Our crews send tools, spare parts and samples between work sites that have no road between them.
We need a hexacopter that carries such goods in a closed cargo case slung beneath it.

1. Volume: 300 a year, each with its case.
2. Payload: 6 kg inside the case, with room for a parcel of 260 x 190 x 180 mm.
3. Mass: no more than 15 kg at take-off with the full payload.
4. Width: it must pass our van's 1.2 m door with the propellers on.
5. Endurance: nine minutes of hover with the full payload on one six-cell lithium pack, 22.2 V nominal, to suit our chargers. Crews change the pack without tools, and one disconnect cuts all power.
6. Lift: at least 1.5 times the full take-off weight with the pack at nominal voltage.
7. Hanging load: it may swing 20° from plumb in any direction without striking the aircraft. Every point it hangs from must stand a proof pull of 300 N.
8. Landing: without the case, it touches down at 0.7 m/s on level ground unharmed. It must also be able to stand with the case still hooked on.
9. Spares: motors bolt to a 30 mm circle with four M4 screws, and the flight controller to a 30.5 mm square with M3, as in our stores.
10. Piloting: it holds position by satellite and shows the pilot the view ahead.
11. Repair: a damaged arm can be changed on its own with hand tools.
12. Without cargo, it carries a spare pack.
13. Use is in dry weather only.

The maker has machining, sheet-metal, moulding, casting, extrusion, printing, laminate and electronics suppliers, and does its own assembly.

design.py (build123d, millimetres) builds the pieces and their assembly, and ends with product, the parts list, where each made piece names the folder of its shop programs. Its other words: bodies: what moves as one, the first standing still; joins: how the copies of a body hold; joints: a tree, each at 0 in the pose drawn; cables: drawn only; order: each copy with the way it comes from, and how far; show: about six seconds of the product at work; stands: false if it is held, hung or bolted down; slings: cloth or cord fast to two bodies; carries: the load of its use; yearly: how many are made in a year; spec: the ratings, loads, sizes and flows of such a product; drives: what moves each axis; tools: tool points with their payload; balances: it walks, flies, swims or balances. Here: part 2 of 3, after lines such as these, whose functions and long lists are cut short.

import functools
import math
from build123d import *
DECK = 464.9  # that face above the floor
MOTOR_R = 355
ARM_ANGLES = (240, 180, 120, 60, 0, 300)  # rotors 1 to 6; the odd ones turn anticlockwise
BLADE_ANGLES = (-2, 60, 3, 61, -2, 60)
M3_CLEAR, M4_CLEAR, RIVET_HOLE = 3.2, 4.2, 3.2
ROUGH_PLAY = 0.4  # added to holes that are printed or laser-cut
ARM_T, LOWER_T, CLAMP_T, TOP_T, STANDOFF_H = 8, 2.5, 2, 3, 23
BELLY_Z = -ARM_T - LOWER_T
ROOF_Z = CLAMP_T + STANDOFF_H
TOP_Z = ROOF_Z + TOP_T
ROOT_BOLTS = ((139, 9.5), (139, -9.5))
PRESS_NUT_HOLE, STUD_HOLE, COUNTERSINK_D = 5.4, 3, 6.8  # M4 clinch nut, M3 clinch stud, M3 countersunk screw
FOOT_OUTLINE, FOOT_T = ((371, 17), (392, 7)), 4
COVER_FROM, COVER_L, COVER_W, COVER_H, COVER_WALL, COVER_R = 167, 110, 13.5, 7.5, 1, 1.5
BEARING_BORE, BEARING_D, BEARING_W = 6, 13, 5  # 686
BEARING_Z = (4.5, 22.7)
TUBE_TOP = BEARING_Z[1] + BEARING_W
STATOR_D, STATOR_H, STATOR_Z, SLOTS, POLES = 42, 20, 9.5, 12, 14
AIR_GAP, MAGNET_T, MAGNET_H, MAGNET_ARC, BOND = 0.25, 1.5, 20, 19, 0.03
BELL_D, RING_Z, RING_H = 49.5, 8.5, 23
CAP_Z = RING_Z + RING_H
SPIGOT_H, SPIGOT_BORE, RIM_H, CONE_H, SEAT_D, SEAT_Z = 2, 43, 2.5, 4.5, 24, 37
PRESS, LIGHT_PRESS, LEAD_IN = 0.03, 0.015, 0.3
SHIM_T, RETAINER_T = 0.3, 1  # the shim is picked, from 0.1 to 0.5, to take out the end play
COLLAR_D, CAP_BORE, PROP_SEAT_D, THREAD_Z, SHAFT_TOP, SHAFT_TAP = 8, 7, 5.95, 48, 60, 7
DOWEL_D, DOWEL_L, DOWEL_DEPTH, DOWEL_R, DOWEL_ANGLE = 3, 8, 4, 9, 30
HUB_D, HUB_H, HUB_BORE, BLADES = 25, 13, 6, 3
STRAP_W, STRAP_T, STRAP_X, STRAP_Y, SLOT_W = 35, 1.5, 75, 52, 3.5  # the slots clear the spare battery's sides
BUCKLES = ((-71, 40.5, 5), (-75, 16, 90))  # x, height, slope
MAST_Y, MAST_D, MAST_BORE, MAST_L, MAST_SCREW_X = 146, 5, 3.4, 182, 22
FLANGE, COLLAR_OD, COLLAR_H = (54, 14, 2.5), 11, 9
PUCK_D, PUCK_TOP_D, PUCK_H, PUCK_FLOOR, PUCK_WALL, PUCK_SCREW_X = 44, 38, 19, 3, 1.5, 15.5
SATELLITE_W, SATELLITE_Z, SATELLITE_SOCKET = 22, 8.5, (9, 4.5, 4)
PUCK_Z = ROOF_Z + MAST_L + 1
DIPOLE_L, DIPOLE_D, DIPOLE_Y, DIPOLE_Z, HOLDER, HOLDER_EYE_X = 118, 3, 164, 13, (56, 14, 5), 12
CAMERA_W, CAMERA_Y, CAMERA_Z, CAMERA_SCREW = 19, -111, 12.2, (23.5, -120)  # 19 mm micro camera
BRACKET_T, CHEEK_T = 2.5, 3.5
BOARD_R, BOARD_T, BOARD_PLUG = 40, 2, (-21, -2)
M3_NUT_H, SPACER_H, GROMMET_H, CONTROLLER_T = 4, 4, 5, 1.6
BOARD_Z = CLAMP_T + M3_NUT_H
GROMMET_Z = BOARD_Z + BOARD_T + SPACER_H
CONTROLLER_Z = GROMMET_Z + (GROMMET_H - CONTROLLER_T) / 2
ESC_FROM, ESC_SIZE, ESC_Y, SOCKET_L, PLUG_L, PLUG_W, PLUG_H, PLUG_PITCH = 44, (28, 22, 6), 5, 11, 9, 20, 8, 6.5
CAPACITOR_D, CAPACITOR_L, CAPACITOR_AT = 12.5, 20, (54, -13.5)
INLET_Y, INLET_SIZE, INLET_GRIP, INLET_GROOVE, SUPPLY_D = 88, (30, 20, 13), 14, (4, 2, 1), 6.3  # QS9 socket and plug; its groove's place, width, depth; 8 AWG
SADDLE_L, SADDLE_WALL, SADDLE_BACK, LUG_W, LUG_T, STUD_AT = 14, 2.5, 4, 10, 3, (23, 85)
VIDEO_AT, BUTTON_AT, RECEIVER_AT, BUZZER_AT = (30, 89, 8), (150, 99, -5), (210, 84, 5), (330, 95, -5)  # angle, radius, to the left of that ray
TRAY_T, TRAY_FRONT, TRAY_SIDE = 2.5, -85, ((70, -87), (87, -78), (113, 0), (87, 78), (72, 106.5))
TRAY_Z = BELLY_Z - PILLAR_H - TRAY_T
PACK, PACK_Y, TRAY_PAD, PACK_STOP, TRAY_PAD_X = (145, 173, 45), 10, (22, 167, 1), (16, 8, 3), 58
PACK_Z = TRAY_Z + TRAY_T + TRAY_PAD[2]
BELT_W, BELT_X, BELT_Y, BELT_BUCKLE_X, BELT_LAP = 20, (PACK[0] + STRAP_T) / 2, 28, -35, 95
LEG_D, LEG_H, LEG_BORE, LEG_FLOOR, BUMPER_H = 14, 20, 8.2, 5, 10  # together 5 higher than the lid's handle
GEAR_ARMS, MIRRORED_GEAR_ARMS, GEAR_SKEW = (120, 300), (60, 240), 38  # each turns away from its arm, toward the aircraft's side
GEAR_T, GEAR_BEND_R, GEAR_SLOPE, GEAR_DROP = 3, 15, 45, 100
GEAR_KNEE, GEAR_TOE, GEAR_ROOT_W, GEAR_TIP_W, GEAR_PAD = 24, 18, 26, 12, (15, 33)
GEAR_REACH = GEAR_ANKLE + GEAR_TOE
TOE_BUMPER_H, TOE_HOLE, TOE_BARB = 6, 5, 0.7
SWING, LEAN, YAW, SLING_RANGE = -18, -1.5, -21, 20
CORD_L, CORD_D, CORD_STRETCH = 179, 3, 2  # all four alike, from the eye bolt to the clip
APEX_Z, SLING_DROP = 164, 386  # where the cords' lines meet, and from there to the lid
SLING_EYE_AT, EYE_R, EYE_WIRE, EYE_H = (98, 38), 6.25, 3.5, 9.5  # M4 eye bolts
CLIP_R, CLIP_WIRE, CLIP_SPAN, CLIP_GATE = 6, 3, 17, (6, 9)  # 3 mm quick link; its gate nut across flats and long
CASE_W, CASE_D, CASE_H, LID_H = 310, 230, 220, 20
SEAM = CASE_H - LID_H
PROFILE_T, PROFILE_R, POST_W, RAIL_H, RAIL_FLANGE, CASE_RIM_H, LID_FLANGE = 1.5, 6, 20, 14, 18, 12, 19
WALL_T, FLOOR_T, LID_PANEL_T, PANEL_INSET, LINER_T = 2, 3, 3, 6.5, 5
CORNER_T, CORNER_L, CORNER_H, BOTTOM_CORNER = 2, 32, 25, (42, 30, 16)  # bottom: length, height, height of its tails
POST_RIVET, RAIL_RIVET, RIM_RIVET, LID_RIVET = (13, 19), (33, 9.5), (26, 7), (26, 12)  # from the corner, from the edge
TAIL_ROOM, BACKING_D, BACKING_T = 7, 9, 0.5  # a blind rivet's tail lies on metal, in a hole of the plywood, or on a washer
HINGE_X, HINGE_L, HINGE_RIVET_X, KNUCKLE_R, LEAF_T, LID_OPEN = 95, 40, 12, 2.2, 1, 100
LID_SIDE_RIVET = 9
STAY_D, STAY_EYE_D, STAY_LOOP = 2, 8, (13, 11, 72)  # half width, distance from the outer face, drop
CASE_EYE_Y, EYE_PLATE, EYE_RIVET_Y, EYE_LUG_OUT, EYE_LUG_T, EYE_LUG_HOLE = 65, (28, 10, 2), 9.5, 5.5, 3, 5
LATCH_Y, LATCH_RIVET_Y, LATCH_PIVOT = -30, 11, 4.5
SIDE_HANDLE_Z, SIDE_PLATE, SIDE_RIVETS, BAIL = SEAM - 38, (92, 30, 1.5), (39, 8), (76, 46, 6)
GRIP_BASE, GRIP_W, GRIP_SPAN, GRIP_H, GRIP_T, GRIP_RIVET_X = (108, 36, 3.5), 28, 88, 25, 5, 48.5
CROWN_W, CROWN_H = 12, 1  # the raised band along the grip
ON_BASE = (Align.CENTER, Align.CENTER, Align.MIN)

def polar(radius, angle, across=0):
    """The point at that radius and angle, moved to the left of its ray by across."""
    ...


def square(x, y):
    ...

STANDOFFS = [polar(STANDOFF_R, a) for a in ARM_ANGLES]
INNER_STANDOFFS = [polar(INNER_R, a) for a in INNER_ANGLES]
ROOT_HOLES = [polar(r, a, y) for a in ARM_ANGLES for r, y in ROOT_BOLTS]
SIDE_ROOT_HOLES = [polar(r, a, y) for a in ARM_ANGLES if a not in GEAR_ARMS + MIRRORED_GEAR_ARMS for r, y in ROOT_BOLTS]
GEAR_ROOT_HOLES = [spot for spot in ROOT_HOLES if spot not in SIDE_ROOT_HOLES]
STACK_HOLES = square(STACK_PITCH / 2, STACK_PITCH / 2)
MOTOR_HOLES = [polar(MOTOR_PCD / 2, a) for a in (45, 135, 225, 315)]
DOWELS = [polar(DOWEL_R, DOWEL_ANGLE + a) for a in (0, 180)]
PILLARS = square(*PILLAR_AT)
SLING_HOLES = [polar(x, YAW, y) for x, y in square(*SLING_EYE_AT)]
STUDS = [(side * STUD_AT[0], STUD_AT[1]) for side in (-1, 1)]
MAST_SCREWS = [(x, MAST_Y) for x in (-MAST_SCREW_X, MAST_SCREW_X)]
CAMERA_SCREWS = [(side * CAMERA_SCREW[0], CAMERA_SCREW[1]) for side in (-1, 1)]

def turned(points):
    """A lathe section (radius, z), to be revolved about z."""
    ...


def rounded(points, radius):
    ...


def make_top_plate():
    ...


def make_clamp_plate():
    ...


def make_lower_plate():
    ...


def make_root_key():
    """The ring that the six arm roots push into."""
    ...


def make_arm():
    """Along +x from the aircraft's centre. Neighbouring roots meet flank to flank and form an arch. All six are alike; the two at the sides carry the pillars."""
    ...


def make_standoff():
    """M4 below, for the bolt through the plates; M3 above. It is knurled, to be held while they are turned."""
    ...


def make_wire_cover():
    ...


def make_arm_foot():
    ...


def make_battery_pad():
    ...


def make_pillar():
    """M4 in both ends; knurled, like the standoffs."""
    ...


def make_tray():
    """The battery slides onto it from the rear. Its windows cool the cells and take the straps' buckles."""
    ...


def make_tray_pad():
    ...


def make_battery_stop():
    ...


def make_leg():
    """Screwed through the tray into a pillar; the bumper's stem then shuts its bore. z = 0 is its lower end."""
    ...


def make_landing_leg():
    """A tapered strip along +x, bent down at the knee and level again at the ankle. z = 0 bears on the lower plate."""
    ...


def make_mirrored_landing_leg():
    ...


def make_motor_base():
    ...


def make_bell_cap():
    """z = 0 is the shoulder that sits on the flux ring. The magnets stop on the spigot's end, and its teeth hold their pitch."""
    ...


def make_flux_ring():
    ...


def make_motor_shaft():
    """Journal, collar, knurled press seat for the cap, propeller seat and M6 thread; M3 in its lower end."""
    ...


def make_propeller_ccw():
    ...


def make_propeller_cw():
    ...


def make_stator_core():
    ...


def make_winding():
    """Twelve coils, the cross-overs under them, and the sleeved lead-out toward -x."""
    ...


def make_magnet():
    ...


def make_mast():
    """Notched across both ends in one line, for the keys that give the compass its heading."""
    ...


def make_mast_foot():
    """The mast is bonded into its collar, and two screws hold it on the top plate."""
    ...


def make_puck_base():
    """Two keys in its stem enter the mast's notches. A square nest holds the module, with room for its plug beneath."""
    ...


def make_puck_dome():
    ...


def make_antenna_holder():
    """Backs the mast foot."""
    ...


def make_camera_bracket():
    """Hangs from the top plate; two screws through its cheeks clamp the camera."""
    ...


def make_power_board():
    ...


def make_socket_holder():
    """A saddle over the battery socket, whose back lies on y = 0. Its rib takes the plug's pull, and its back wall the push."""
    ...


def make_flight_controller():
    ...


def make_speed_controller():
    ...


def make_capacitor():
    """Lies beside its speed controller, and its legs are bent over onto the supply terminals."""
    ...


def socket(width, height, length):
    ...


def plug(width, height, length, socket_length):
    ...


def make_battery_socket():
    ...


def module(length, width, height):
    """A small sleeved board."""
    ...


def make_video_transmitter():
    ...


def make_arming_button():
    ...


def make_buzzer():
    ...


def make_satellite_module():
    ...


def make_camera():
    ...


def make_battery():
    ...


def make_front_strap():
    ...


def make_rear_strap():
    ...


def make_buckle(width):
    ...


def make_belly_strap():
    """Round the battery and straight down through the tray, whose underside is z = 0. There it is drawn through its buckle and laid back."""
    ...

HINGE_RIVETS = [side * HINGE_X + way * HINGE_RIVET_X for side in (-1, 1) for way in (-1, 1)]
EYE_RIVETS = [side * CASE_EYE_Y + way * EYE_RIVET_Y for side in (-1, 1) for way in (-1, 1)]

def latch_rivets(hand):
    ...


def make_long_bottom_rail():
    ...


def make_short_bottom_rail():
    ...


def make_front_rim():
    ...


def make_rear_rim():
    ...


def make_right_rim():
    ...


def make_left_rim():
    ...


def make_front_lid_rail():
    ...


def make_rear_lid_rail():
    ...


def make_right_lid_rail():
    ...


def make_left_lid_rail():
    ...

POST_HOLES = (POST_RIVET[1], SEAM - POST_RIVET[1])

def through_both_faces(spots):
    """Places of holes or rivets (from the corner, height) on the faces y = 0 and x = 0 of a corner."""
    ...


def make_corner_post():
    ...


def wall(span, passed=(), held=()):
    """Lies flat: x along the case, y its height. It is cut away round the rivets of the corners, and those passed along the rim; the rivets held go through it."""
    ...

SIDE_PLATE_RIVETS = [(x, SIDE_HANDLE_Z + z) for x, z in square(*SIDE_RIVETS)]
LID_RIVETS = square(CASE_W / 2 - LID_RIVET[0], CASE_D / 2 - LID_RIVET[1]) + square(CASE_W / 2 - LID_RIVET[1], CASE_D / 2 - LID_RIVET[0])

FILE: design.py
GRIP_RIVETS = [(-GRIP_RIVET_X, 0), (GRIP_RIVET_X, 0)]


def make_front_wall():
    return wall(CASE_W)


def make_rear_wall():
    return wall(CASE_W, HINGE_RIVETS)


def make_end_wall():
    return wall(CASE_D, latch_rivets(1), SIDE_PLATE_RIVETS + [(x, SEAM - RIM_RIVET[1]) for x in (0, *EYE_RIVETS)])


def sheet(length, width, thickness, holes=()):
    with BuildPart() as panel:
        Box(length, width, thickness, align=ON_BASE)
        if holes:
            with Locations(holes):
                Hole((RIVET_HOLE + ROUGH_PLAY) / 2)
    return panel.part


def make_case_floor():
    return sheet(CASE_W - 2 * PANEL_INSET, CASE_D - 2 * PANEL_INSET, FLOOR_T)


def make_lid_panel():
    return sheet(CASE_W - 2 * PANEL_INSET, CASE_D - 2 * PANEL_INSET, LID_PANEL_T, LID_RIVETS + GRIP_RIVETS)


INSIDE = PROFILE_T + WALL_T
LINER_Z = (RAIL_H, SEAM - CORNER_H)


def make_floor_liner():
    return sheet(CASE_W - 2 * PANEL_INSET, CASE_D - 2 * PANEL_INSET, LINER_T)


def make_long_liner():
    return sheet(CASE_W - 2 * POST_W, LINER_Z[1] - LINER_Z[0], LINER_T)


def make_end_liner():
    return sheet(CASE_D - 2 * POST_W, SIDE_HANDLE_Z - SIDE_PLATE[1] / 2 - LINER_Z[0], LINER_T)


def corner_block(grown, low, high, round_end):
    """The case's corner at the origin, grown outward. Its upright edge is round, and so are two more if round_end is one of its heights."""
    with BuildPart() as block:
        with Locations((-grown, -grown, low)):
            Box(CASE_D, CASE_D, high - low, align=Align.MIN)
        edges = [e for e in block.edges() if e.distance_to((-grown, -grown, round_end)) < 1e-6]
        fillet(edges, PROFILE_R + grown if grown else PROFILE_R - 0.5)
    return block.part


def moulded_corner(outside, inside, side, plan):
    """The shell between two corner blocks, cut to one outline on both faces and to its plan."""
    with BuildPart() as corner:
        add(outside)
        add(inside, mode=Mode.SUBTRACT)
        for outline in (Plane.XZ * side, Plane.YZ * side, plan):
            extrude(outline, CASE_D, both=True, mode=Mode.INTERSECT)
    return corner.part


def drilled_corner(blank, holes):
    with BuildPart() as corner:
        add(blank)
        with Locations(holes):
            Hole(RIVET_HOLE / 2, CORNER_T + 1)
    return corner.part


def corner_plan(length, width):
    return rounded([(-10, -10), (length, -10), (length, width), (width, length), (-10, length)], 4)


BOTTOM_CORNER_HOLES = through_both_faces([POST_RIVET, RAIL_RIVET])
RIM_CORNER_HOLES = through_both_faces([(POST_RIVET[0], -POST_RIVET[1]), (RIM_RIVET[0], -RIM_RIVET[1])])
LID_CORNER_HOLES = [Pos(*LID_RIVET), Pos(*LID_RIVET[::-1])]


def bottom_corner_blank():
    """As moulded, and the block whose faces are its outside."""
    length, height, tail = BOTTOM_CORNER
    outside = corner_block(CORNER_T, -CORNER_T, CASE_H, -CORNER_T)
    side = rounded([(-10, -10), (length, -10), (length, tail), (length - height + tail, height), (-10, height)], 4)
    return moulded_corner(outside, corner_block(0, 0, CASE_H, 0), side, corner_plan(length + 1, RAIL_FLANGE)), outside


def rim_corner_blank():
    """z = 0 is the seam."""
    outside = corner_block(CORNER_T, -CASE_H, CASE_H, 0)
    with BuildSketch() as side:
        Polygon((-10, 0), (-10, -CORNER_H), (CORNER_L - 8, -CORNER_H), (CORNER_L, 8 - CORNER_H), (CORNER_L, 0), align=None)
        fillet([v for v in side.vertices() if v.X > 0 > v.Y], 4)
    return moulded_corner(outside, corner_block(0, -CASE_H, CASE_H, 0), side.sketch, corner_plan(CORNER_L + 5, CORNER_L)), outside


def lid_corner_blank():
    """z = 0 is the top of the lid's rails."""
    outside = corner_block(CORNER_T, -CASE_H, CORNER_T, CORNER_T)
    side = rounded([(-10, 10), (-10, -LID_H), (CORNER_L + 5, -LID_H), (CORNER_L + 5, 10)], 4)
    return moulded_corner(outside, corner_block(0, -CASE_H, 0, 0), side, corner_plan(CORNER_L, POST_W + 2)), outside


def make_bottom_corner():
    return drilled_corner(bottom_corner_blank()[0], BOTTOM_CORNER_HOLES)


def make_rim_corner():
    return drilled_corner(rim_corner_blank()[0], RIM_CORNER_HOLES)


def make_lid_corner():
    return drilled_corner(lid_corner_blank()[0], LID_CORNER_HOLES)


def grip_arch(inset):
    """The grip from the side, that far under its crown."""
    ends = [(side * (GRIP_SPAN / 2 - 1.3 * inset), GRIP_BASE[2]) for side in (-1, 1)]
    with BuildSketch(Plane.XZ) as side:
        with BuildLine():
            ThreePointArc(ends[0], (0, GRIP_H - inset), ends[1])
            Line(*ends)
        make_face()
    return side.sketch


def make_lid_handle():
    with BuildPart() as handle:
        with BuildSketch():
            RectangleRounded(*GRIP_BASE[:2], 8)
        extrude(amount=GRIP_BASE[2])
        extrude(grip_arch(CROWN_H), GRIP_W / 2, both=True)
        extrude(grip_arch(GRIP_T), GRIP_W / 2, both=True, mode=Mode.SUBTRACT)
        fillet([e for e in handle.edges().filter_by(GeomType.CIRCLE) if e.center().Z > GRIP_H / 2], 1.2)
        extrude(grip_arch(0) - grip_arch(GRIP_T / 2), CROWN_W / 2, both=True)
        with Locations(GRIP_RIVETS):
            Hole((RIVET_HOLE + ROUGH_PLAY) / 2)
    return handle.part


# Bought case fittings: x along the wall, their backs on y = 0, standing out toward -y


def fitting_plate(length, low, high, holes, thickness=LEAF_T):
    with BuildPart() as plate:
        with BuildSketch(Plane.XZ):
            with Locations((0, (low + high) / 2)):
                RectangleRounded(length, high - low, 2)
            with Locations(holes):
                Circle(RIVET_HOLE / 2, mode=Mode.SUBTRACT)
        extrude(amount=thickness)
    return plate.part


def along_x(x, out, z):
    return Pos(x, -out, z) * Rot(0, 90, 0)


def make_body_leaf():
    plate = fitting_plate(HINGE_L, -CASE_RIM_H, -KNUCKLE_R - 0.3, [(side * HINGE_RIVET_X, -RIM_RIVET[1]) for side in (-1, 1)])
    with BuildPart() as leaf:
        add(plate)
        for side in (-1, 1):
            with Locations(along_x(side * 13, KNUCKLE_R, 0)):
                Cylinder(KNUCKLE_R, 9.8)
            with Locations((side * 13, -LEAF_T / 2, -2)):
                Box(9.8, LEAF_T, 4)
        with Locations(along_x(0, KNUCKLE_R, 0)):
            Cylinder(1, HINGE_L - 5)
    return leaf.part


def make_lid_leaf():
    plate = fitting_plate(HINGE_L, KNUCKLE_R + 0.3, LID_SIDE_RIVET + 5, [(side * HINGE_RIVET_X, LID_SIDE_RIVET) for side in (-1, 1)])
    with BuildPart() as leaf:
        add(plate)
        with Locations((0, -LEAF_T / 2, 2)):
            Box(16, LEAF_T, 4)
        with Locations(along_x(0, KNUCKLE_R, 0)):
            Cylinder(KNUCKLE_R, 16)
            Hole(1.05)
    return leaf.part


def make_latch_base():
    plate = fitting_plate(2 * LATCH_RIVET_Y + 8, -CASE_RIM_H, -1, [(side * LATCH_RIVET_Y, -RIM_RIVET[1]) for side in (-1, 1)])
    with BuildPart() as base:
        add(plate)
        with Locations([(side * 6.8, -4, -RIM_RIVET[1]) for side in (-1, 1)]):
            Box(1.4, 7, 7)
        with Locations(along_x(0, LATCH_PIVOT, -RIM_RIVET[1])):
            Cylinder(1, 13)
    return base.part


def make_latch_lever():
    """Its window goes over the keeper's lug."""
    with BuildPart() as lever:
        with Locations((0, -LATCH_PIVOT, -RIM_RIVET[1])):
            Box(12, 2, RIM_RIVET[1] + LID_H - 3, align=ON_BASE)
        with Locations((0, -LATCH_PIVOT, LID_SIDE_RIVET - 0.7)):
            Box(7, 3, 5, mode=Mode.SUBTRACT)
        with Locations(along_x(0, LATCH_PIVOT, -RIM_RIVET[1])):
            Cylinder(2.6, 12)
            Hole(1.05)
    return lever.part


def make_latch_keeper():
    plate = fitting_plate(2 * LATCH_RIVET_Y + 8, LID_SIDE_RIVET - 5, LID_SIDE_RIVET + 5, [(side * LATCH_RIVET_Y, LID_SIDE_RIVET) for side in (-1, 1)])
    with BuildPart() as keeper:
        add(plate)
        with Locations((0, -3, LID_SIDE_RIVET)):
            Box(6, 5, 3)
    return keeper.part


BAIL_OUT = SIDE_PLATE[2] + BAIL[2] / 2 + 2.2


def make_handle_plate():
    plate = fitting_plate(SIDE_PLATE[0], -SIDE_PLATE[1] / 2, SIDE_PLATE[1] / 2, square(*SIDE_RIVETS), SIDE_PLATE[2])
    with BuildPart() as base:
        add(plate)
        with Locations((0, -BAIL_OUT / 2, 0)):
            Box(BAIL[0] - 18, BAIL_OUT, BAIL[2] + 3)
        with Locations(along_x(0, BAIL_OUT, 0)):
            Cylinder(BAIL[2] / 2 + 1.5, BAIL[0] - 18)
            Hole(BAIL[2] / 2 + 0.1)
    return base.part


def wire_ring(length, width, corner_r, wire):
    """A closed loop of wire in the plane XZ, from the origin down."""
    with BuildPart() as ring:
        with BuildLine(Plane.XZ):
            FilletPolyline((-width / 2, 0), (width / 2, 0), (width / 2, -length), (-width / 2, -length), radius=corner_r, close=True)
        with BuildSketch(Plane.YZ):
            Circle(wire / 2)
        sweep()
    return ring.part


def make_handle_bail():
    return wire_ring(BAIL[1], BAIL[0], 8.5, BAIL[2])


def make_lid_stay():
    """A cord between two eyelets; it hangs in a loop inside the shut case. z = 0 is the seam."""
    half, inward, drop = STAY_LOOP
    upper, lower = (PROFILE_T + LEAF_T + STAY_D / 4, LID_SIDE_RIVET), (INSIDE + LEAF_T + STAY_D / 4, -RIM_RIVET[1])
    start = STAY_EYE_D / 2 - 1
    with BuildPart() as stay:
        with BuildLine():
            FilletPolyline((start, *upper), (half, *upper), (half, inward, -10), (half, inward, -drop), (-half, inward, -drop), (-half, inward, -25),
                           (-half, *lower), (-start, *lower), radius=half / 2)
        with BuildSketch(Plane((start, *upper), z_dir=(1, 0, 0))):
            Circle(STAY_D / 2)
        sweep()
        with Locations([Pos(0, y, z) * Rot(-90, 0, 0) for y, z in ((PROFILE_T, upper[1]), (INSIDE, lower[1]))]):
            Cylinder(STAY_EYE_D / 2, LEAF_T, align=ON_BASE)
            Hole(RIVET_HOLE / 2, LEAF_T)
    return stay.part


def make_case_eye():
    """Its lug is pulled along the wall, and its rivets in shear; they are level with z = 0."""
    length, height, thickness = EYE_PLATE
    plate = fitting_plate(length, -height / 2, height / 2, [(side * EYE_RIVET_Y, 0) for side in (-1, 1)], thickness)
    with BuildPart() as eye:
        add(plate)
        with BuildSketch(Plane.YZ):
            with Locations((-EYE_LUG_OUT, 0)):
                Circle(height / 2)
                Rectangle(EYE_LUG_OUT, height, align=(Align.MIN, Align.CENTER))
                Circle(EYE_LUG_HOLE / 2, mode=Mode.SUBTRACT)
        extrude(amount=EYE_LUG_T / 2, both=True)
    return eye.part


def make_clip():
    """A quick link with its gate nut screwed shut. The origin is the centre of its first bow."""
    with BuildPart() as clip:
        with BuildLine(Plane.XZ):
            ThreePointArc((-CLIP_R, 0), (0, -CLIP_R), (CLIP_R, 0))
            Line((CLIP_R, 0), (CLIP_R, CLIP_SPAN))
            ThreePointArc((CLIP_R, CLIP_SPAN), (0, CLIP_SPAN + CLIP_R), (-CLIP_R, CLIP_SPAN))
            Line((-CLIP_R, CLIP_SPAN), (-CLIP_R, 0))
        with BuildSketch():
            with Locations((-CLIP_R, 0)):
                Circle(CLIP_WIRE / 2)
        sweep()
        with BuildSketch(Plane.XY.offset(CLIP_SPAN / 2)):
            with Locations((CLIP_R, 0)):
                RegularPolygon(CLIP_GATE[0] / 2, 6, major_radius=False)
        extrude(amount=CLIP_GATE[1] / 2, both=True)
    return clip.part


# Standard parts


def sleeve(outside, bore, length):
    with BuildPart() as tube:
        Cylinder(outside / 2, length, align=ON_BASE)
        if bore:
            Hole(bore / 2)
    return tube.part


def screw(d, length, head, key=0):
    """head: its outline (radius, z) from the shank to the top; key: its hexagon socket."""
    with BuildPart() as bolt:
        revolve(turned([(0, -length), (0.38 * d, -length), (d / 2, 0.12 * d - length), *head, (0, head[-1][1])]), Axis.Z)
        if key:
            with BuildSketch(Plane.XY.offset(head[-1][1])):
                RegularPolygon(key / 2, 6, major_radius=False)
            extrude(amount=-0.33 * d, mode=Mode.SUBTRACT)
    return bolt.part


def button_screw(d, length):
    return screw(d, length, [(d / 2, 0), (0.95 * d, 0), (0.95 * d, 0.08 * d), (0.86 * d, 0.22 * d), (0.65 * d, 0.43 * d), (0.39 * d, 0.55 * d)], {3: 2, 4: 2.5}[d])


def cap_screw(d, length):
    r = {2: 1.9, 3: 2.75}[d]
    return screw(d, length, [(d / 2, 0), (r, 0), (r, 0.9 * d), (r - 0.1 * d, d)], {2: 1.5, 3: 2.5}[d])


def lock_nut(d, flats, body, height, flange=0):
    with BuildPart() as nut:
        with BuildSketch():
            RegularPolygon(flats / 2, 6, major_radius=False)
        extrude(amount=body)
        Cone(0.48 * flats, 0.42 * flats, height, align=ON_BASE)
        if flange:
            revolve(turned([(0, 0), (flange / 2, 0), (flange / 2, 1), (flats / 2 - 0.5, 2), (0, 2)]), Axis.Z)
        Hole(d / 2)
    return nut.part


def make_press_nut():
    with BuildPart() as nut:
        revolve(turned([(2, -0.9), (PRESS_NUT_HOLE / 2, -0.9), (PRESS_NUT_HOLE / 2, 0), (3.95, 0), (3.95, 2), (2, 2)]), Axis.Z)
    return nut.part


def eye_bolt(length):
    with BuildPart() as bolt:
        revolve(turned([(0, -length), (2, -length), (2, 0), (4.5, 0), (4.5, 1.5), (2.5, 3.5), (0, 3.5)]), Axis.Z)
        with Locations((0, 0, EYE_H)):
            Torus(EYE_R, EYE_WIRE / 2, rotation=(90, 0, 0))
    return bolt.part


def blind_rivet(grip):
    """As pulled: its head lies on z = 0, and its tail has swollen behind the grip."""
    with BuildPart() as rivet:
        revolve(turned([(0, 0.3), (0.8, 0.3), (0.8, 1), (1.8, 0.9), (3, 0.3), (3, 0), (1.5, 0), (1.5, -grip), (2.3, -grip), (2.3, -grip - 1),
                        (1.5, -grip - 2.5), (0, -grip - 2.5)]), Axis.Z)
    return rivet.part


def make_grommet():
    lip = (GROMMET_H - CONTROLLER_T) / 2
    with BuildPart() as grommet:
        revolve(turned([(1.5, 0), (3.2, 0), (3.2, lip), (2.1, lip), (2.1, GROMMET_H - lip), (3.2, GROMMET_H - lip), (3.2, GROMMET_H), (1.5, GROMMET_H)]), Axis.Z)
    return grommet.part


def make_bumper():
    """Its stem stands up from z = 0, and is squeezed in the leg's bore."""
    stem = LEG_BORE / 2 + 0.15
    with BuildPart() as bumper:
        revolve(turned([(0, -BUMPER_H), (LEG_D / 2 - 1.5, -BUMPER_H), (LEG_D / 2, 0), (stem, 0), (stem, 7), (stem - 1, 8), (0, 8)]), Axis.Z)
    return bumper.part


def make_toe_bumper():
    """Its stem stands up from z = 0, and its barb snaps out above the landing leg."""
    r, stem = GEAR_TIP_W / 2, TOE_HOLE / 2
    with BuildPart() as bumper:
        revolve(turned([(0, -TOE_BUMPER_H), (r - 1, -TOE_BUMPER_H), (r, 0), (stem, 0), (stem, GEAR_T), (stem + TOE_BARB, GEAR_T), (stem + TOE_BARB, GEAR_T + 0.5),
                        (stem - 1, GEAR_T + 3), (0, GEAR_T + 3)]), Axis.Z)
    return bumper.part


# Places

AIR = Pos(0, 0, DECK)
FLIP = Rot(180, 0, 0)
ARMS = [AIR * Rot(0, 0, a) for a in ARM_ANGLES]
MOTORS = [arm * Pos(MOTOR_R, 0) for arm in ARMS]
BELLS = [AIR * Pos(*polar(MOTOR_R, a)) * Rot(0, 0, b) for a, b in zip(ARM_ANGLES, BLADE_ANGLES)]
ESCS = [arm * Pos(ESC_FROM, ESC_Y, CLAMP_T) for arm in ARMS]
MOTOR_PLUGS = [esc * Pos(ESC_SIZE[0] + SOCKET_L, 0, PLUG_H / 2) for esc in ESCS]
INLET = AIR * Pos(0, INLET_Y + INLET_SIZE[1], CLAMP_T + INLET_SIZE[2] / 2) * Rot(0, 0, 90)
VIDEO, BUTTON, RECEIVER, BUZZER = [AIR * Rot(0, 0, a) * Pos(r, y, CLAMP_T) for a, r, y in (VIDEO_AT, BUTTON_AT, RECEIVER_AT, BUZZER_AT)]
MAST = AIR * Pos(0, MAST_Y, ROOF_Z)
PUCK = AIR * Pos(0, MAST_Y, PUCK_Z)
CAMERA = AIR * Pos(0, CAMERA_Y, CAMERA_Z)
TOP_STRAPS = [AIR * Pos(0, side * STRAP_Y, TOP_Z) for side in (-1, 1)]
BUCKLE_PLACES = [strap * Pos(x, 0, z) * Rot(0, -slope, 0) for strap, (x, z, slope) in zip(TOP_STRAPS, BUCKLES)]
TRAY = AIR * Pos(0, 0, TRAY_Z)
LANDING_LEGS = [AIR * Rot(0, 0, a) * Pos(ROOT_BOLTS[0][0], 0, BELLY_Z) * Rot(0, 0, hand * GEAR_SKEW) for hand, arms in ((1, GEAR_ARMS), (-1, MIRRORED_GEAR_ARMS)) for a in arms]
LEG_TOES = [place * Pos(GEAR_REACH, 0, -GEAR_DROP - GEAR_T) for place in LANDING_LEGS]
BELTS = [TRAY * Pos(0, side * BELT_Y) for side in (-1, 1)]

PIVOT = AIR * Pos(0, 0, APEX_Z)
CASE = PIVOT * Rot(SWING, 0, 0) * Rot(0, LEAN, 0) * Pos(0, 0, -SLING_DROP - CASE_H) * Rot(0, 0, YAW)
FRONT, RIGHT, REAR, LEFT = [CASE * Rot(0, 0, 90 * k) * Pos(0, -(CASE_W if k % 2 else CASE_D) / 2) for k in range(4)]
CORNERS = [side * Pos(-span / 2, 0) for side, span in ((FRONT, CASE_W), (RIGHT, CASE_D), (REAR, CASE_W), (LEFT, CASE_D))]
ENDS = ((RIGHT, 1), (LEFT, -1))
OUTWARD = Rot(90, 0, 0)
HINGES = [REAR * Pos(side * HINGE_X, 0, SEAM) for side in (-1, 1)]
LATCHES = [end * Pos(hand * LATCH_Y, 0, SEAM) for end, hand in ENDS]
SIDE_HANDLES = [end * Pos(0, 0, SIDE_HANDLE_Z) for end, hand in ENDS]
BODY_RIVETS = [POST_RIVET, RAIL_RIVET, (POST_RIVET[0], POST_HOLES[1]), (RIM_RIVET[0], SEAM - RIM_RIVET[1])]

SLING_EYES = [TRAY * Pos(x, y) * Rot(0, 0, math.degrees(math.atan2(y, x))) * FLIP for x, y in SLING_HOLES]
CASE_EYES = [end * Pos(way * CASE_EYE_Y, 0, SEAM - RIM_RIVET[1]) for end, way in ((LEFT, 1), (LEFT, -1), (RIGHT, -1), (RIGHT, 1))]
STAY_EYES = [end * Pos(0, 0, SEAM) for end, hand in ENDS]
FITTING_RIVETS = [place * Pos(way * x, -LEAF_T) for places, x in ((HINGES, HINGE_RIVET_X), (LATCHES, LATCH_RIVET_Y)) for place in places for way in (-1, 1)]


def point(place, *local):
    return (place * Pos(*local)).position


def heading(place, *local):
    return (point(place, *local) - place.position).normalized()


def hooked(case_eye, sling_eye):
    """Where a clip lies: flat beside the wall, and leaning toward its cord's eye bolt."""
    bow = case_eye * Pos(0, -EYE_LUG_OUT, CLIP_R + (EYE_LUG_HOLE - CLIP_WIRE - 0.5) / 2)
    pull = point(bow.inverse() * sling_eye, 0, 0, EYE_H)
    return bow * Rot(0, math.degrees(math.atan2(pull.X, pull.Z)), 0)


def cord_ends(sling_eye, clip):
    """Where its two loops bear, in the eye bolt's ring and in the clip's upper bow."""
    lower, ring, normal = point(clip, 0, 0, CLIP_SPAN + CLIP_R), point(sling_eye, 0, 0, EYE_H), heading(sling_eye, 0, 1, 0)
    pull = lower - ring
    return ring + (pull - normal * pull.dot(normal)).normalized() * EYE_R, lower


CLIPS = [hooked(*eyes) for eyes in zip(CASE_EYES, SLING_EYES)]
CORDS = [cord_ends(*ends) for ends in zip(SLING_EYES, CLIPS)]

assert all(abs((lower - upper).length - CORD_L) < CORD_STRETCH for upper, lower in CORDS), "the pose leaves a cord slack"


def on_deck(spots, z):
    return [AIR * Pos(x, y, z) for x, y in spots]


if __name__ == "__main__":
    arm, standoff, cover, arm_foot = make_arm(), make_standoff(), make_wire_cover(), make_arm_foot()
    base, cap, ring, shaft = make_motor_base(), make_bell_cap(), make_flux_ring(), make_motor_shaft()
    core, winding, magnet = make_stator_core(), make_winding(), make_magnet()
    inner_ring, outer_ring = sleeve(8.2, BEARING_BORE, BEARING_W), sleeve(BEARING_D, 8.7, BEARING_W)
    shim, retainer, dowel = sleeve(COLLAR_D, 6.05, SHIM_T), sleeve(COLLAR_D, M3_CLEAR, RETAINER_T), sleeve(DOWEL_D + PRESS, DOWEL_D - 1.2, DOWEL_L)
    prop_ccw, prop_cw, prop_nut = make_propeller_ccw(), make_propeller_cw(), lock_nut(6, 10, 6, 8, 14)
    esc, capacitor = make_speed_controller(), make_capacitor()
    motor_socket, motor_plug = socket(PLUG_W, PLUG_H, SOCKET_L), plug(PLUG_W, PLUG_H, PLUG_L, SOCKET_L)
    spacer, grommet = sleeve(6, M3_CLEAR, SPACER_H), make_grommet()
    m3 = {length: button_screw(3, length) for length in (6, 10, 22)}
    m4 = {length: button_screw(4, length) for length in (14, 16, 20)}
    sunk_screw, mast_screw, camera_screw = screw(3, 10, [(1.5, -1.86), (3.36, 0)], 2), cap_screw(3, 16), cap_screw(2, 6)
    puck_screw = screw(2.2, 9.5, [(1.1, 0), (2.1, 0), (2.1, 1.05), (1.4, 1.8)])
    m3_nut, m4_nut, press_nut = lock_nut(3, 5.5, 2.4, M3_NUT_H), lock_nut(4, 7, 3.2, 5), make_press_nut()
    stud, backing_washer = sleeve(STUD_HOLE, 0, 10), sleeve(BACKING_D, RIVET_HOLE, BACKING_T)
    buckle, belly_strap, belly_buckle = make_buckle(STRAP_W), make_belly_strap(), make_buckle(BELT_W)
    pillar, leg, bumper, tray_pad, battery_stop = make_pillar(), make_leg(), make_bumper(), make_tray_pad(), make_battery_stop()
    landing_leg, mirrored_landing_leg, toe_bumper = make_landing_leg(), make_mirrored_landing_leg(), make_toe_bumper()
    sling_eye, case_eye, clip = eye_bolt(10), make_case_eye(), make_clip()
    post, long_rail, short_rail, end_wall = make_corner_post(), make_long_bottom_rail(), make_short_bottom_rail(), make_end_wall()
    bottom_corner, rim_corner, lid_corner = make_bottom_corner(), make_rim_corner(), make_lid_corner()
    long_liner, end_liner = make_long_liner(), make_end_liner()
    body_leaf, lid_leaf, handle_plate, bail = make_body_leaf(), make_lid_leaf(), make_handle_plate(), make_handle_bail()
    latch_base, latch_lever, keeper = make_latch_base(), make_latch_lever(), make_latch_keeper()
    rivets = {grip: blind_rivet(grip) for grip in (2.5, 3.5, 4, 4.5, 6, 7)}
    lid_stay = make_lid_stay()
    upright = Pos(0, INSIDE) * OUTWARD

    assembly = Compound(children=[
        AIR * Pos(0, 0, BELLY_Z) * make_lower_plate(),  # Lower plate-1
        AIR * Pos(0, 0, -ARM_T) * make_root_key(),  # Root key-1
        *[place * Pos(0, 0, -ARM_T) * arm for place in ARMS],  # Arm
        AIR * make_clamp_plate(),  # Clamp plate-1
        AIR * Pos(0, 0, ROOF_Z) * make_top_plate(),  # Top plate-1
        *[place * press_nut for place in on_deck(ROOT_HOLES, CLAMP_T)],  # Press nut
        *[place * FLIP * m4[16] for place in on_deck(SIDE_ROOT_HOLES, BELLY_Z)],  # Root bolt
        *[place * landing_leg for place in LANDING_LEGS[:2]],  # Landing leg
        *[place * mirrored_landing_leg for place in LANDING_LEGS[2:]],  # Mirrored landing leg
        *[place * FLIP * m4[20] for place in on_deck(GEAR_ROOT_HOLES, BELLY_Z - GEAR_T)],  # Long root bolt
        *[place * toe_bumper for place in LEG_TOES],  # Landing leg foot
        *[place * standoff for place in on_deck(STANDOFFS + INNER_STANDOFFS, CLAMP_T)],  # Standoff
        *[place * FLIP * m4[20] for place in on_deck(STANDOFFS + INNER_STANDOFFS, BELLY_Z)],  # Standoff bolt
        *[place * m3[10] for place in on_deck(STANDOFFS + CAMERA_SCREWS, TOP_Z)],  # Top screw
        *[place * sunk_screw for place in on_deck(INNER_STANDOFFS, TOP_Z)],  # Countersunk screw
        *[place * Pos(COVER_FROM, 0, COVER_H / 2) * cover for place in ARMS],  # Wire cover
        *[place * Pos(0, 0, -ARM_T - FOOT_T) * arm_foot for place in ARMS],  # Arm foot

        *[place * base for place in MOTORS],  # Motor base
        *[place * Pos(x, y, -ARM_T) * FLIP * m4[14] for place in MOTORS for x, y in MOTOR_HOLES],  # Motor screw
        *[place * Pos(0, 0, STATOR_Z) * core for place in MOTORS],  # Stator core
        *[place * Pos(0, 0, STATOR_Z) * winding for place in MOTORS],  # Stator winding
        *[place * Pos(0, 0, z) * outer_ring for place in MOTORS for z in BEARING_Z],  # Bearing outer ring
        *[place * Pos(0, 0, z) * inner_ring for place in BELLS for z in BEARING_Z],  # Bearing inner ring
        *[place * shaft for place in BELLS],  # Motor shaft
        *[place * Pos(0, 0, CAP_Z) * cap for place in BELLS],  # Bell cap
        *[place * Pos(0, 0, RING_Z) * ring for place in BELLS],  # Flux ring
        *[place * Pos(0, 0, STATOR_Z + (STATOR_H - MAGNET_H) / 2) * Rot(0, 0, 360 * k / POLES - MAGNET_ARC / 2) * magnet for place in BELLS for k in range(POLES)],  # Magnet
        *[place * Pos(0, 0, TUBE_TOP) * shim for place in BELLS],  # Shim
        *[place * Pos(0, 0, BEARING_Z[0] - RETAINER_T) * retainer for place in BELLS],  # Retaining washer
        *[place * Pos(0, 0, BEARING_Z[0] - RETAINER_T) * FLIP * m3[6] for place in BELLS],  # Retaining screw
        *[place * Pos(x, y, SEAT_Z - DOWEL_DEPTH) * dowel for place in BELLS for x, y in DOWELS],  # Drive dowel
        *[place * Pos(0, 0, SEAT_Z) * prop_ccw for place in BELLS[0::2]],  # Propeller CCW
        *[place * Pos(0, 0, SEAT_Z) * prop_cw for place in BELLS[1::2]],  # Propeller CW
        *[place * Pos(0, 0, SEAT_Z + HUB_H) * prop_nut for place in BELLS],  # Propeller nut

        *[place * FLIP * m3[22] for place in on_deck(STACK_HOLES, 0)],  # Stack screw
        *[place * m3_nut for place in on_deck(STACK_HOLES, CLAMP_T)],  # Board nut
        AIR * Pos(0, 0, BOARD_Z) * make_power_board(),  # Power board-1
        *[place * spacer for place in on_deck(STACK_HOLES, BOARD_Z + BOARD_T)],  # Spacer
        *[place * grommet for place in on_deck(STACK_HOLES, GROMMET_Z)],  # Grommet
        AIR * Pos(0, 0, CONTROLLER_Z) * make_flight_controller(),  # Flight controller-1
        *[place * m3_nut for place in on_deck(STACK_HOLES, GROMMET_Z + GROMMET_H)],  # Stack nut
        *[place * esc for place in ESCS],  # Speed controller
        *[place * Pos(*CAPACITOR_AT, CLAMP_T + CAPACITOR_D / 2) * capacitor for place in ARMS],  # Capacitor
        *[place * motor_socket for place in MOTOR_PLUGS],  # Motor socket
        *[place * motor_plug for place in MOTOR_PLUGS],  # Motor plug
        INLET * make_battery_socket(),  # Battery socket-1
        INLET * plug(INLET_SIZE[0], INLET_SIZE[2], INLET_GRIP, INLET_SIZE[1]),  # Battery plug-1
        AIR * Pos(0, INLET_Y, CLAMP_T) * make_socket_holder(),  # Socket holder-1
        *[place * stud for place in on_deck(STUDS, 0)],  # Stud
        *[place * m3_nut for place in on_deck(STUDS, CLAMP_T + LUG_T)],  # Holder nut
        VIDEO * make_video_transmitter(),  # Video transmitter-1
        BUTTON * make_arming_button(),  # Arming button-1
        RECEIVER * module(22, 13, 5),  # Receiver-1
        BUZZER * make_buzzer(),  # Buzzer-1

        AIR * Pos(0, CAMERA_Y, ROOF_Z) * make_camera_bracket(),  # Camera bracket-1
        CAMERA * make_camera(),  # Camera-1
        *[CAMERA * Rot(0, side * 90, 0) * Pos(0, 0, CAMERA_W / 2 + CHEEK_T) * camera_screw for side in (-1, 1)],  # Camera screw
        *[place * FLIP * m3_nut for place in on_deck(CAMERA_SCREWS, ROOF_Z - BRACKET_T) + on_deck(MAST_SCREWS, ROOF_Z - HOLDER[2])],  # Bracket nut
        MAST * Pos(0, 0, TOP_T) * make_mast_foot(),  # Mast foot-1
        *[place * mast_screw for place in on_deck(MAST_SCREWS, TOP_Z + FLANGE[2])],  # Mast screw
        MAST * make_mast(),  # Mast-1
        PUCK * make_puck_base(),  # Puck base-1
        PUCK * Pos(0, 0, SATELLITE_Z) * make_satellite_module(),  # Satellite module-1
        PUCK * Pos(0, 0, PUCK_FLOOR) * make_puck_dome(),  # Puck dome-1
        *[PUCK * Pos(side * PUCK_SCREW_X, 0) * FLIP * puck_screw for side in (-1, 1)],  # Puck screw
        MAST * make_antenna_holder(),  # Antenna holder-1
        AIR * Pos(-DIPOLE_L / 2, DIPOLE_Y, DIPOLE_Z) * Rot(0, 90, 0) * sleeve(DIPOLE_D, 0, DIPOLE_L),  # Dipole-1
        AIR * Pos(0, 0, TOP_Z) * make_battery_pad(),  # Battery pad-1
        TOP_STRAPS[0] * make_front_strap(),  # Front strap-1
        TOP_STRAPS[1] * make_rear_strap(),  # Rear strap-1
        BUCKLE_PLACES[0] * buckle,  # Front buckle-1
        BUCKLE_PLACES[1] * buckle,  # Rear buckle-1

        *[place * m4[20] for place in on_deck(PILLARS, CLAMP_T)],  # Pillar bolt
        *[TRAY * Pos(x, y, TRAY_T) * pillar for x, y in PILLARS],  # Pillar
        TRAY * make_tray(),  # Tray-1
        *[TRAY * Pos(side * TRAY_PAD_X, PACK_Y, TRAY_T) * tray_pad for side in (-1, 1)],  # Tray pad
        *[TRAY * Pos(x, PACK_Y + y, TRAY_T) * battery_stop for x, y in square(TRAY_PAD_X, (PACK[1] + PACK_STOP[1] + 1) / 2)],  # Battery stop
        *[TRAY * Pos(x, y, -LEG_H) * leg for x, y in PILLARS],  # Leg
        *[TRAY * Pos(x, y, -LEG_FLOOR) * FLIP * m4[16] for x, y in PILLARS],  # Leg screw
        *[TRAY * Pos(x, y, -LEG_H) * bumper for x, y in PILLARS],  # Landing foot
        AIR * Pos(0, PACK_Y, PACK_Z) * make_battery(),  # Battery-1
        *[place * belly_strap for place in BELTS],  # Belly strap
        *[place * Pos(BELT_BUCKLE_X, 0, -STRAP_T / 2) * belly_buckle for place in BELTS],  # Belly buckle

        *[place * sling_eye for place in SLING_EYES],  # Sling eye
        *[TRAY * Pos(x, y, TRAY_T) * m4_nut for x, y in SLING_HOLES],  # Eye nut
        *[place * clip for place in CLIPS],  # Clip
        *[place * case_eye for place in CASE_EYES],  # Case eye
        *[place * Pos(way * EYE_RIVET_Y, -EYE_PLATE[2]) * OUTWARD * rivets[6] for place in CASE_EYES for way in (-1, 1)],  # Eye rivet
        *[place * Pos(way * EYE_RIVET_Y, INSIDE + BACKING_T) * OUTWARD * backing_washer for place in CASE_EYES for way in (-1, 1)],  # Backing washer

        CASE * Pos(0, 0, PROFILE_T) * make_case_floor(),  # Case floor-1
        FRONT * upright * make_front_wall(),  # Front wall-1
        REAR * upright * make_rear_wall(),  # Rear wall-1
        RIGHT * upright * end_wall,  # End wall-1
        LEFT * Pos(0, PROFILE_T) * Rot(0, 0, 180) * OUTWARD * end_wall,  # End wall-2
        *[place * long_rail for place in (FRONT, REAR)],  # Long bottom rail
        *[place * short_rail for place in (RIGHT, LEFT)],  # Short bottom rail
        *[place * post for place in CORNERS],  # Corner post
        FRONT * Pos(0, 0, SEAM) * make_front_rim(),  # Front rim-1
        RIGHT * Pos(0, 0, SEAM) * make_right_rim(),  # Right rim-1
        REAR * Pos(0, 0, SEAM) * make_rear_rim(),  # Rear rim-1
        LEFT * Pos(0, 0, SEAM) * make_left_rim(),  # Left rim-1
        *[place * bottom_corner for place in CORNERS],  # Bottom corner
        *[place * Pos(0, 0, SEAM) * rim_corner for place in CORNERS],  # Rim corner
        *[place * spot * Pos(0, 0, CORNER_T) * rivets[3.5] for place in CORNERS for spot in through_both_faces(BODY_RIVETS)],  # Corner rivet
        CASE * Pos(0, 0, PROFILE_T + FLOOR_T) * make_floor_liner(),  # Floor liner-1
        *[place * Pos(0, INSIDE + LINER_T, sum(LINER_Z) / 2) * OUTWARD * long_liner for place in (FRONT, REAR)],  # Long liner
        *[place * Pos(0, INSIDE + LINER_T, (LINER_Z[0] + SIDE_HANDLE_Z - SIDE_PLATE[1] / 2) / 2) * OUTWARD * end_liner for place in (RIGHT, LEFT)],  # End liner
        *[place * body_leaf for place in HINGES],  # Hinge body leaf
        *[place * latch_base for place in LATCHES],  # Latch base
        *[place * latch_lever for place in LATCHES],  # Latch lever
        *[place * Pos(0, 0, -RIM_RIVET[1]) * OUTWARD * rivets[2.5] for place in FITTING_RIVETS],  # Fitting rivet
        *[place * lid_stay for place in STAY_EYES],  # Lid stay
        *[place * Pos(0, 0, -RIM_RIVET[1]) * OUTWARD * rivets[4.5] for place in STAY_EYES],  # Stay rivet
        *[place * Pos(0, PROFILE_T) * handle_plate for place in SIDE_HANDLES],  # Handle plate
        *[place * Pos(0, PROFILE_T - BAIL_OUT) * bail for place in SIDE_HANDLES],  # Handle bail
        *[place * Pos(x, PROFILE_T - SIDE_PLATE[2], z) * OUTWARD * rivets[4] for place in SIDE_HANDLES for x, z in square(*SIDE_RIVETS)],  # Handle rivet
        *[place * Pos(x, INSIDE + BACKING_T, z) * OUTWARD * backing_washer for place in SIDE_HANDLES for x, z in square(*SIDE_RIVETS)],  # Backing washer

        CASE * Pos(0, 0, CASE_H - PROFILE_T - LID_PANEL_T) * make_lid_panel(),  # Lid panel-1
        FRONT * Pos(0, 0, CASE_H) * make_front_lid_rail(),  # Front lid rail-1
        RIGHT * Pos(0, 0, CASE_H) * make_right_lid_rail(),  # Right lid rail-1
        REAR * Pos(0, 0, CASE_H) * make_rear_lid_rail(),  # Rear lid rail-1
        LEFT * Pos(0, 0, CASE_H) * make_left_lid_rail(),  # Left lid rail-1
        *[place * Pos(0, 0, CASE_H) * lid_corner for place in CORNERS],  # Lid corner
        CASE * Pos(0, 0, CASE_H - PROFILE_T) * make_lid_handle(),  # Lid handle-1
        *[CASE * Pos(x, y, CASE_H + CORNER_T) * rivets[7] for x, y in LID_RIVETS],  # Lid rivet
        *[CASE * Pos(x, y, CASE_H - PROFILE_T + GRIP_BASE[2]) * rivets[7] for x, y in GRIP_RIVETS],  # Lid rivet
        *[CASE * Pos(x, y, CASE_H - PROFILE_T - LID_PANEL_T - BACKING_T) * backing_washer for x, y in LID_RIVETS + GRIP_RIVETS],  # Backing washer
        *[place * lid_leaf for place in HINGES],  # Hinge lid leaf
        *[place * keeper for place in LATCHES],  # Latch keeper
        *[place * Pos(0, 0, LID_SIDE_RIVET) * OUTWARD * rivets[2.5] for place in FITTING_RIVETS + STAY_EYES],  # Fitting rivet
    ])


# The product


def copies(piece, count, first=1):
    return [f"{piece}-{n}" for n in range(first, first + count)]


def share(piece, k, each=1):
    """The copies that belong to the k-th of several like units."""
    return copies(piece, each, k * each + 1)


def made(material, finish, *names):
    return {name: {"folder": name.lower().replace(" ", "_"), "material": material, "finish": finish} for name in names}


def bought(what, finish, material, grams, **more):
    return {"bought": what, "finish": finish, "material": material, "grams": grams, **more}


def standard(what, finish="blackened steel"):
    return {"bought": what, "finish": finish}


def locking(what, finish="blackened steel"):
    return standard(f"{what} with locking patch", finish)


def pulled_rivet(length):
    """Set from outside the case."""
    return bought(f"blind rivet ISO 15977 3 x {length}", ANODISED, "aluminium 5052-H32", 0.3, set=True)


def thread(male, d, pitch, start, end):
    return {"male": male, "d": d, "pitch": pitch, "from": start, "to": end}


CARBON, BLACK, ANODISED, BRIGHT = "#2a2b2d plastic", "#1b1b1c plastic", "#1d1d1f anodised", "stainless steel"
STATOR = f"wound stator {STATOR_D}{STATOR_H}, 12 slots, 520 rpm/V, 25 V, 45 A, 65 A peak, class 180"
HINGE, LATCH, CHEST_HANDLE = "case hinge 40 mm", "snap latch 30 mm with over-centre spring", "chest handle 92 mm with return spring"
TOP_STRAP, BELLY_STRAP = (f"hook-and-loop battery strap {width} x {length} with buckle" for width, length in ((STRAP_W, 530), (BELT_W, 500)))

PIECES = {
    **made("phenolic laminate", CARBON, "Lower plate", "Root key", "Arm", "Top plate"),
    **made("aluminium 6061-T6", ANODISED, "Clamp plate", "Standoff", "Pillar", "Tray", "Leg", "Motor base", "Bell cap"),
    **made("aluminium 6061-T6", "aluminium", "Mast foot"),
    **made("aluminium 7075-T6", ANODISED, "Landing leg", "Mirrored landing leg"),
    **made("mild steel S235", "blackened steel", "Flux ring"),
    **made("stainless steel 420", BRIGHT, "Motor shaft"),
    **made("PA6-GF30", "#303032 plastic", "Propeller CCW", "Propeller CW"),
    **made("PVC", "#3a3a3c plastic", "Wire cover"),
    **made("rubber", "#333335 rubber", "Arm foot", "Battery pad", "Tray pad", "Battery stop"),
    **made("PA12", BLACK, "Socket holder", "Camera bracket", "Puck base", "Puck dome", "Antenna holder", "Lid handle"),
    **made("PA6", "#222223 plastic", "Bottom corner", "Rim corner", "Lid corner"),
    **made("FR4", "green", "Power board"),
    **made("plywood", "#19191a paint", "Case floor", "Front wall", "Rear wall", "End wall"),
    **made("plywood", "#2a2b2d paint", "Lid panel"),
    **made("aluminium 6063-T6", ANODISED, "Corner post", "Long bottom rail", "Short bottom rail", "Front rim", "Right rim", "Rear rim", "Left rim",
           "Front lid rail", "Right lid rail", "Rear lid rail", "Left lid rail"),
    **made("foam", "#3c3c3e foam", "Floor liner", "Long liner", "End liner"),
    "Stator core": bought(STATOR, "#59605a paint", "electrical steel", 94),
    "Stator winding": bought(STATOR, "copper", "copper", 59),
    "Magnet": bought(f"arc magnet N45SH {MAGNET_H} x 7.5 x {MAGNET_T}", "nickel", "neodymium", 1.6),
    "Bearing outer ring": standard("BEARING 686", "steel"),
    "Bearing inner ring": standard("BEARING 686", "steel"),
    "Shim": bought("shim ring 6 x 8 x 0.3", "brass", "brass", 0.06),
    "Retaining washer": bought("shaft washer 3.2 x 8 x 1", "brass", "brass", 0.4),
    "Drive dowel": bought(f"slotted spring pin ISO 8752 {DOWEL_D} x {DOWEL_L}", "steel", "spring steel", 0.27),
    "Propeller nut": bought("flanged lock nut M6, DIN 6926", "chrome", "steel", 3.4, threads=[thread(False, 6, 1, [0, 0, 0], [0, 0, 8])]),
    "Press nut": standard("CLINCH M4", BRIGHT),
    "Stud": standard("STUD M3x10", BRIGHT),
    "Holder nut": standard("ISO10511 M3"),
    "Root bolt": locking("ISO7380 M4x16", BRIGHT),
    "Long root bolt": locking("ISO7380 M4x20"),
    "Standoff bolt": locking("ISO7380 M4x20"),
    "Pillar bolt": locking("ISO7380 M4x20"),
    "Leg screw": locking("ISO7380 M4x16", BRIGHT),
    "Motor screw": locking("ISO7380 M4x14"),
    "Retaining screw": locking("ISO7380 M3x6"),
    "Top screw": locking("ISO7380 M3x10", BRIGHT),
    "Countersunk screw": locking("ISO10642 M3x10"),
    "Stack screw": standard("ISO7380 M3x22"),
    "Stack nut": standard("ISO10511 M3", BRIGHT),
    "Bracket nut": standard("ISO10511 M3"),
    "Camera screw": locking("ISO4762 M2x6"),
    "Mast screw": standard("ISO4762 M3x16"),
    "Puck screw": standard("TAPPING 2.2x9.5"),
    "Board nut": standard("ISO10511 M3", BRIGHT),
    "Mast": bought(f"pultruded carbon tube {MAST_D} x {MAST_BORE} x {MAST_L}, ends notched", CARBON, "carbon fibre", 3),
    "Spacer": bought(f"nylon spacer 6 x 3.2 x {SPACER_H}", "white plastic", "PA6", 0.1),
    "Grommet": bought("damping grommet M3", "white silicone", "silicone", 0.1),
    "Flight controller": bought("flight controller 30.5 mm, 5 V 3 W, gyro, accelerometer, barometer, 8 outputs", "#1c2a44 plastic", "FR4", 10),
    "Speed controller": bought("brushless speed controller 80 A, 25.2 V, current limit set to 65 A", "#26262a plastic", "FR4", 12),
    "Capacitor": bought("electrolytic capacitor 1000 uF 35 V", "#1a2250 plastic", "aluminium", 3.5),
    "Motor socket": bought("keyed three-pole socket, 4 mm bullets, 75 A", BLACK, "PA6", 3),
    "Motor plug": bought("keyed three-pole plug, 4 mm bullets, 75 A", BLACK, "PA6", 3),
    "Battery socket": bought("QS9 socket, 160 A, 300 A peak", BLACK, "PA6", 16),
    "Battery plug": bought("QS9-S anti-spark plug, 160 A, 300 A peak", BLACK, "PA6", 16),
    "Video transmitter": bought("video transmitter 5.8 GHz with stub antenna, 5 V 4 W", BLACK, "aluminium", 14),
    "Arming button": bought("arming push button module 5 V", BLACK, "ABS", 2),
    "Receiver": bought("radio receiver 915 MHz, 5 V 0.5 W", BLACK, "FR4", 2),
    "Buzzer": bought("buzzer module with USB-C service socket, 5 V 0.2 W", BLACK, "ABS", 3),
    "Camera": bought("pilot's camera 19 mm, 5 V 1 W", BLACK, "ABS", 8,
                     threads=[thread(False, 2, 0.4, [side * CAMERA_W / 2, 0, 0], [side * (CAMERA_W / 2 - 4), 0, 0]) for side in (-1, 1)]),
    "Satellite module": bought("satellite receiver with compass, 5 V 0.2 W", "#c8b79a plastic", "FR4", 10),
    "Dipole": bought("dipole antenna 915 MHz", BLACK, "TPE", 2),
    "Battery": bought("lithium-ion battery 6S5P of tabless 21700 cells, 22.2 V 25 Ah, 8 milliohm, 300 A peak, with cell fuses, charge protection board and thermistor",
                      BLACK, "PVC", 2250),
    "Front strap": bought(TOP_STRAP, "#2c2c2c fabric", "fabric", 15.5, flexible=True),
    "Rear strap": bought(TOP_STRAP, "#2c2c2c fabric", "fabric", 15.5, flexible=True),
    "Front buckle": bought(TOP_STRAP, BRIGHT, "steel", 3),
    "Rear buckle": bought(TOP_STRAP, BRIGHT, "steel", 3),
    "Belly strap": bought(BELLY_STRAP, "#2c2c2c fabric", "fabric", 9, flexible=True),
    "Belly buckle": bought(BELLY_STRAP, BRIGHT, "steel", 2),
    "Landing foot": bought(f"push-in rubber bumper {LEG_D} x {BUMPER_H}", "black rubber", "rubber", 2),
    "Landing leg foot": bought(f"snap-in rubber bumper {GEAR_TIP_W} x {TOE_BUMPER_H}, for hole {TOE_HOLE} in sheet {GEAR_T}", "black rubber", "rubber", 0.8),
    "Sling eye": bought("eye bolt M4 x 10, 700 N", "blackened steel", "stainless steel 316", 4.5, threads=[thread(True, 4, 0.7, [0, 0, 0], [0, 0, -10])]),
    "Eye nut": standard("ISO10511 M4", BRIGHT),
    "Clip": bought(f"screw-gate quick link, wire {CLIP_WIRE} x 32, 600 N", "blackened steel", "stainless steel 316", 5.9),
    "Case eye": bought("eye plate 28 x 10, 600 N", "blackened steel", "steel", 5.8),
    "Backing washer": bought(f"rivet backing washer {RIVET_HOLE} x {BACKING_D} x {BACKING_T}", "aluminium", "aluminium", 0.08),
    "Corner rivet": pulled_rivet(6),
    "Fitting rivet": pulled_rivet(6),
    "Handle rivet": pulled_rivet(8),
    "Stay rivet": pulled_rivet(8),
    "Eye rivet": pulled_rivet(10),
    "Lid rivet": pulled_rivet(10),
    "Hinge body leaf": bought(HINGE, "blackened steel", "steel", 5.5),
    "Hinge lid leaf": bought(HINGE, "blackened steel", "steel", 5),
    "Latch base": bought(LATCH, "blackened steel", "steel", 3.6),
    "Latch lever": bought(LATCH, "blackened steel", "steel", 5),
    "Latch keeper": bought("latch keeper 30 mm", "blackened steel", "steel", 2.7),
    "Lid stay": bought("lid stay, braided cord 2 x 190 with two eyelets", "#2c2c2c fabric", "fabric", 1.5, flexible=True),
    "Handle plate": bought(CHEST_HANDLE, ANODISED, "aluminium", 18),
    "Handle bail": bought(CHEST_HANDLE, ANODISED, "aluminium", 17),
}

ROTORS = range(len(ARM_ANGLES))
ROTOR_NAMES = [f"rotor {k + 1}" for k in ROTORS]
PROPELLERS = [f"Propeller {'CW' if k % 2 else 'CCW'}-{k // 2 + 1}" for k in ROTORS]
BELL_PARTS = {"Motor shaft": 1, "Bell cap": 1, "Flux ring": 1, "Magnet": POLES, "Bearing inner ring": 2, "Shim": 1, "Retaining washer": 1,
              "Retaining screw": 1, "Drive dowel": 2, "Propeller nut": 1}
MODULES = ["Video transmitter-1", "Arming button-1", "Receiver-1", "Buzzer-1"]
GEAR = copies("Landing leg", 2) + copies("Mirrored landing leg", 2)
SIDES = (FRONT, RIGHT, REAR, LEFT)
WALLS = ["Front wall-1", "End wall-1", "Rear wall-1", "End wall-2"]
BOTTOM_RAILS = ["Long bottom rail-1", "Short bottom rail-1", "Long bottom rail-2", "Short bottom rail-2"]
LINERS = ["Long liner-1", "End liner-1", "Long liner-2", "End liner-2"]
RIMS = [f"{side} rim-1" for side in ("Front", "Right", "Rear", "Left")]

LID_RAILS = [f"{side} lid rail-1" for side in ("Front", "Right", "Rear", "Left")]

BODIES = {
    "frame": ["Lower plate-1"],
    **{ROTOR_NAMES[k]: [PROPELLERS[k], *[name for piece, each in BELL_PARTS.items() for name in share(piece, k, each)]] for k in ROTORS},
    "case": ["Case floor-1", "Floor liner-1", *WALLS, *BOTTOM_RAILS, *RIMS, *LINERS, *copies("Corner rivet", 32), *copies("Backing washer", 16),
             *[name for piece in ("Corner post", "Bottom corner", "Rim corner", "Case eye", "Clip") for name in copies(piece, 4)],
             *[name for piece in ("Fitting rivet", "Handle rivet", "Eye rivet") for name in copies(piece, 8)],
             *[name for piece in ("Hinge body leaf", "Latch base", "Handle plate", "Lid stay", "Stay rivet") for name in copies(piece, 2)]],
    "lid": ["Lid panel-1", "Lid handle-1", *LID_RAILS, *copies("Lid corner", 4), *copies("Lid rivet", 10), *copies("Backing washer", 10, 17),
            *copies("Hinge lid leaf", 2), *copies("Latch keeper", 2), *copies("Fitting rivet", 10, 9)],
    **{f"{side} latch": [f"Latch lever-{n}"] for n, side in enumerate(("right", "left"), 1)},
    **{f"{side} handle": [f"Handle bail-{n}"] for n, side in enumerate(("right", "left"), 1)},
}


def motor_joins(k):
    base, cap, ring, shaft = (f"{piece}-{k + 1}" for piece in ("Motor base", "Bell cap", "Flux ring", "Motor shaft"))
    return [[f"Stator core-{k + 1}", base, "glue"], [ring, cap, "glue"], [shaft, cap, "press"],
            *[[name, base, "press"] for name in share("Bearing outer ring", k, 2)],
            *[[name, shaft, "press"] for name in share("Bearing inner ring", k, 2)],  # a push fit, from which the bell draws out
            *[[name, ring, "glue"] for name in share("Magnet", k, POLES)], *[[name, cap, "press"] for name in share("Drive dowel", k, 2)]]


def arm_joins(n):
    return [[f"Wire cover-{n}", f"Arm-{n}", "glue"], [f"Arm foot-{n}", f"Arm-{n}", "glue"], [f"Motor plug-{n}", f"Motor socket-{n}", "press"],
            *[[f"{piece}-{n}", "Clamp plate-1", "glue"] for piece in ("Speed controller", "Capacitor", "Motor socket")],
            *[[f"{piece}-{n}", f"Speed controller-{n}", "solder"] for piece in ("Capacitor", "Motor socket")]]
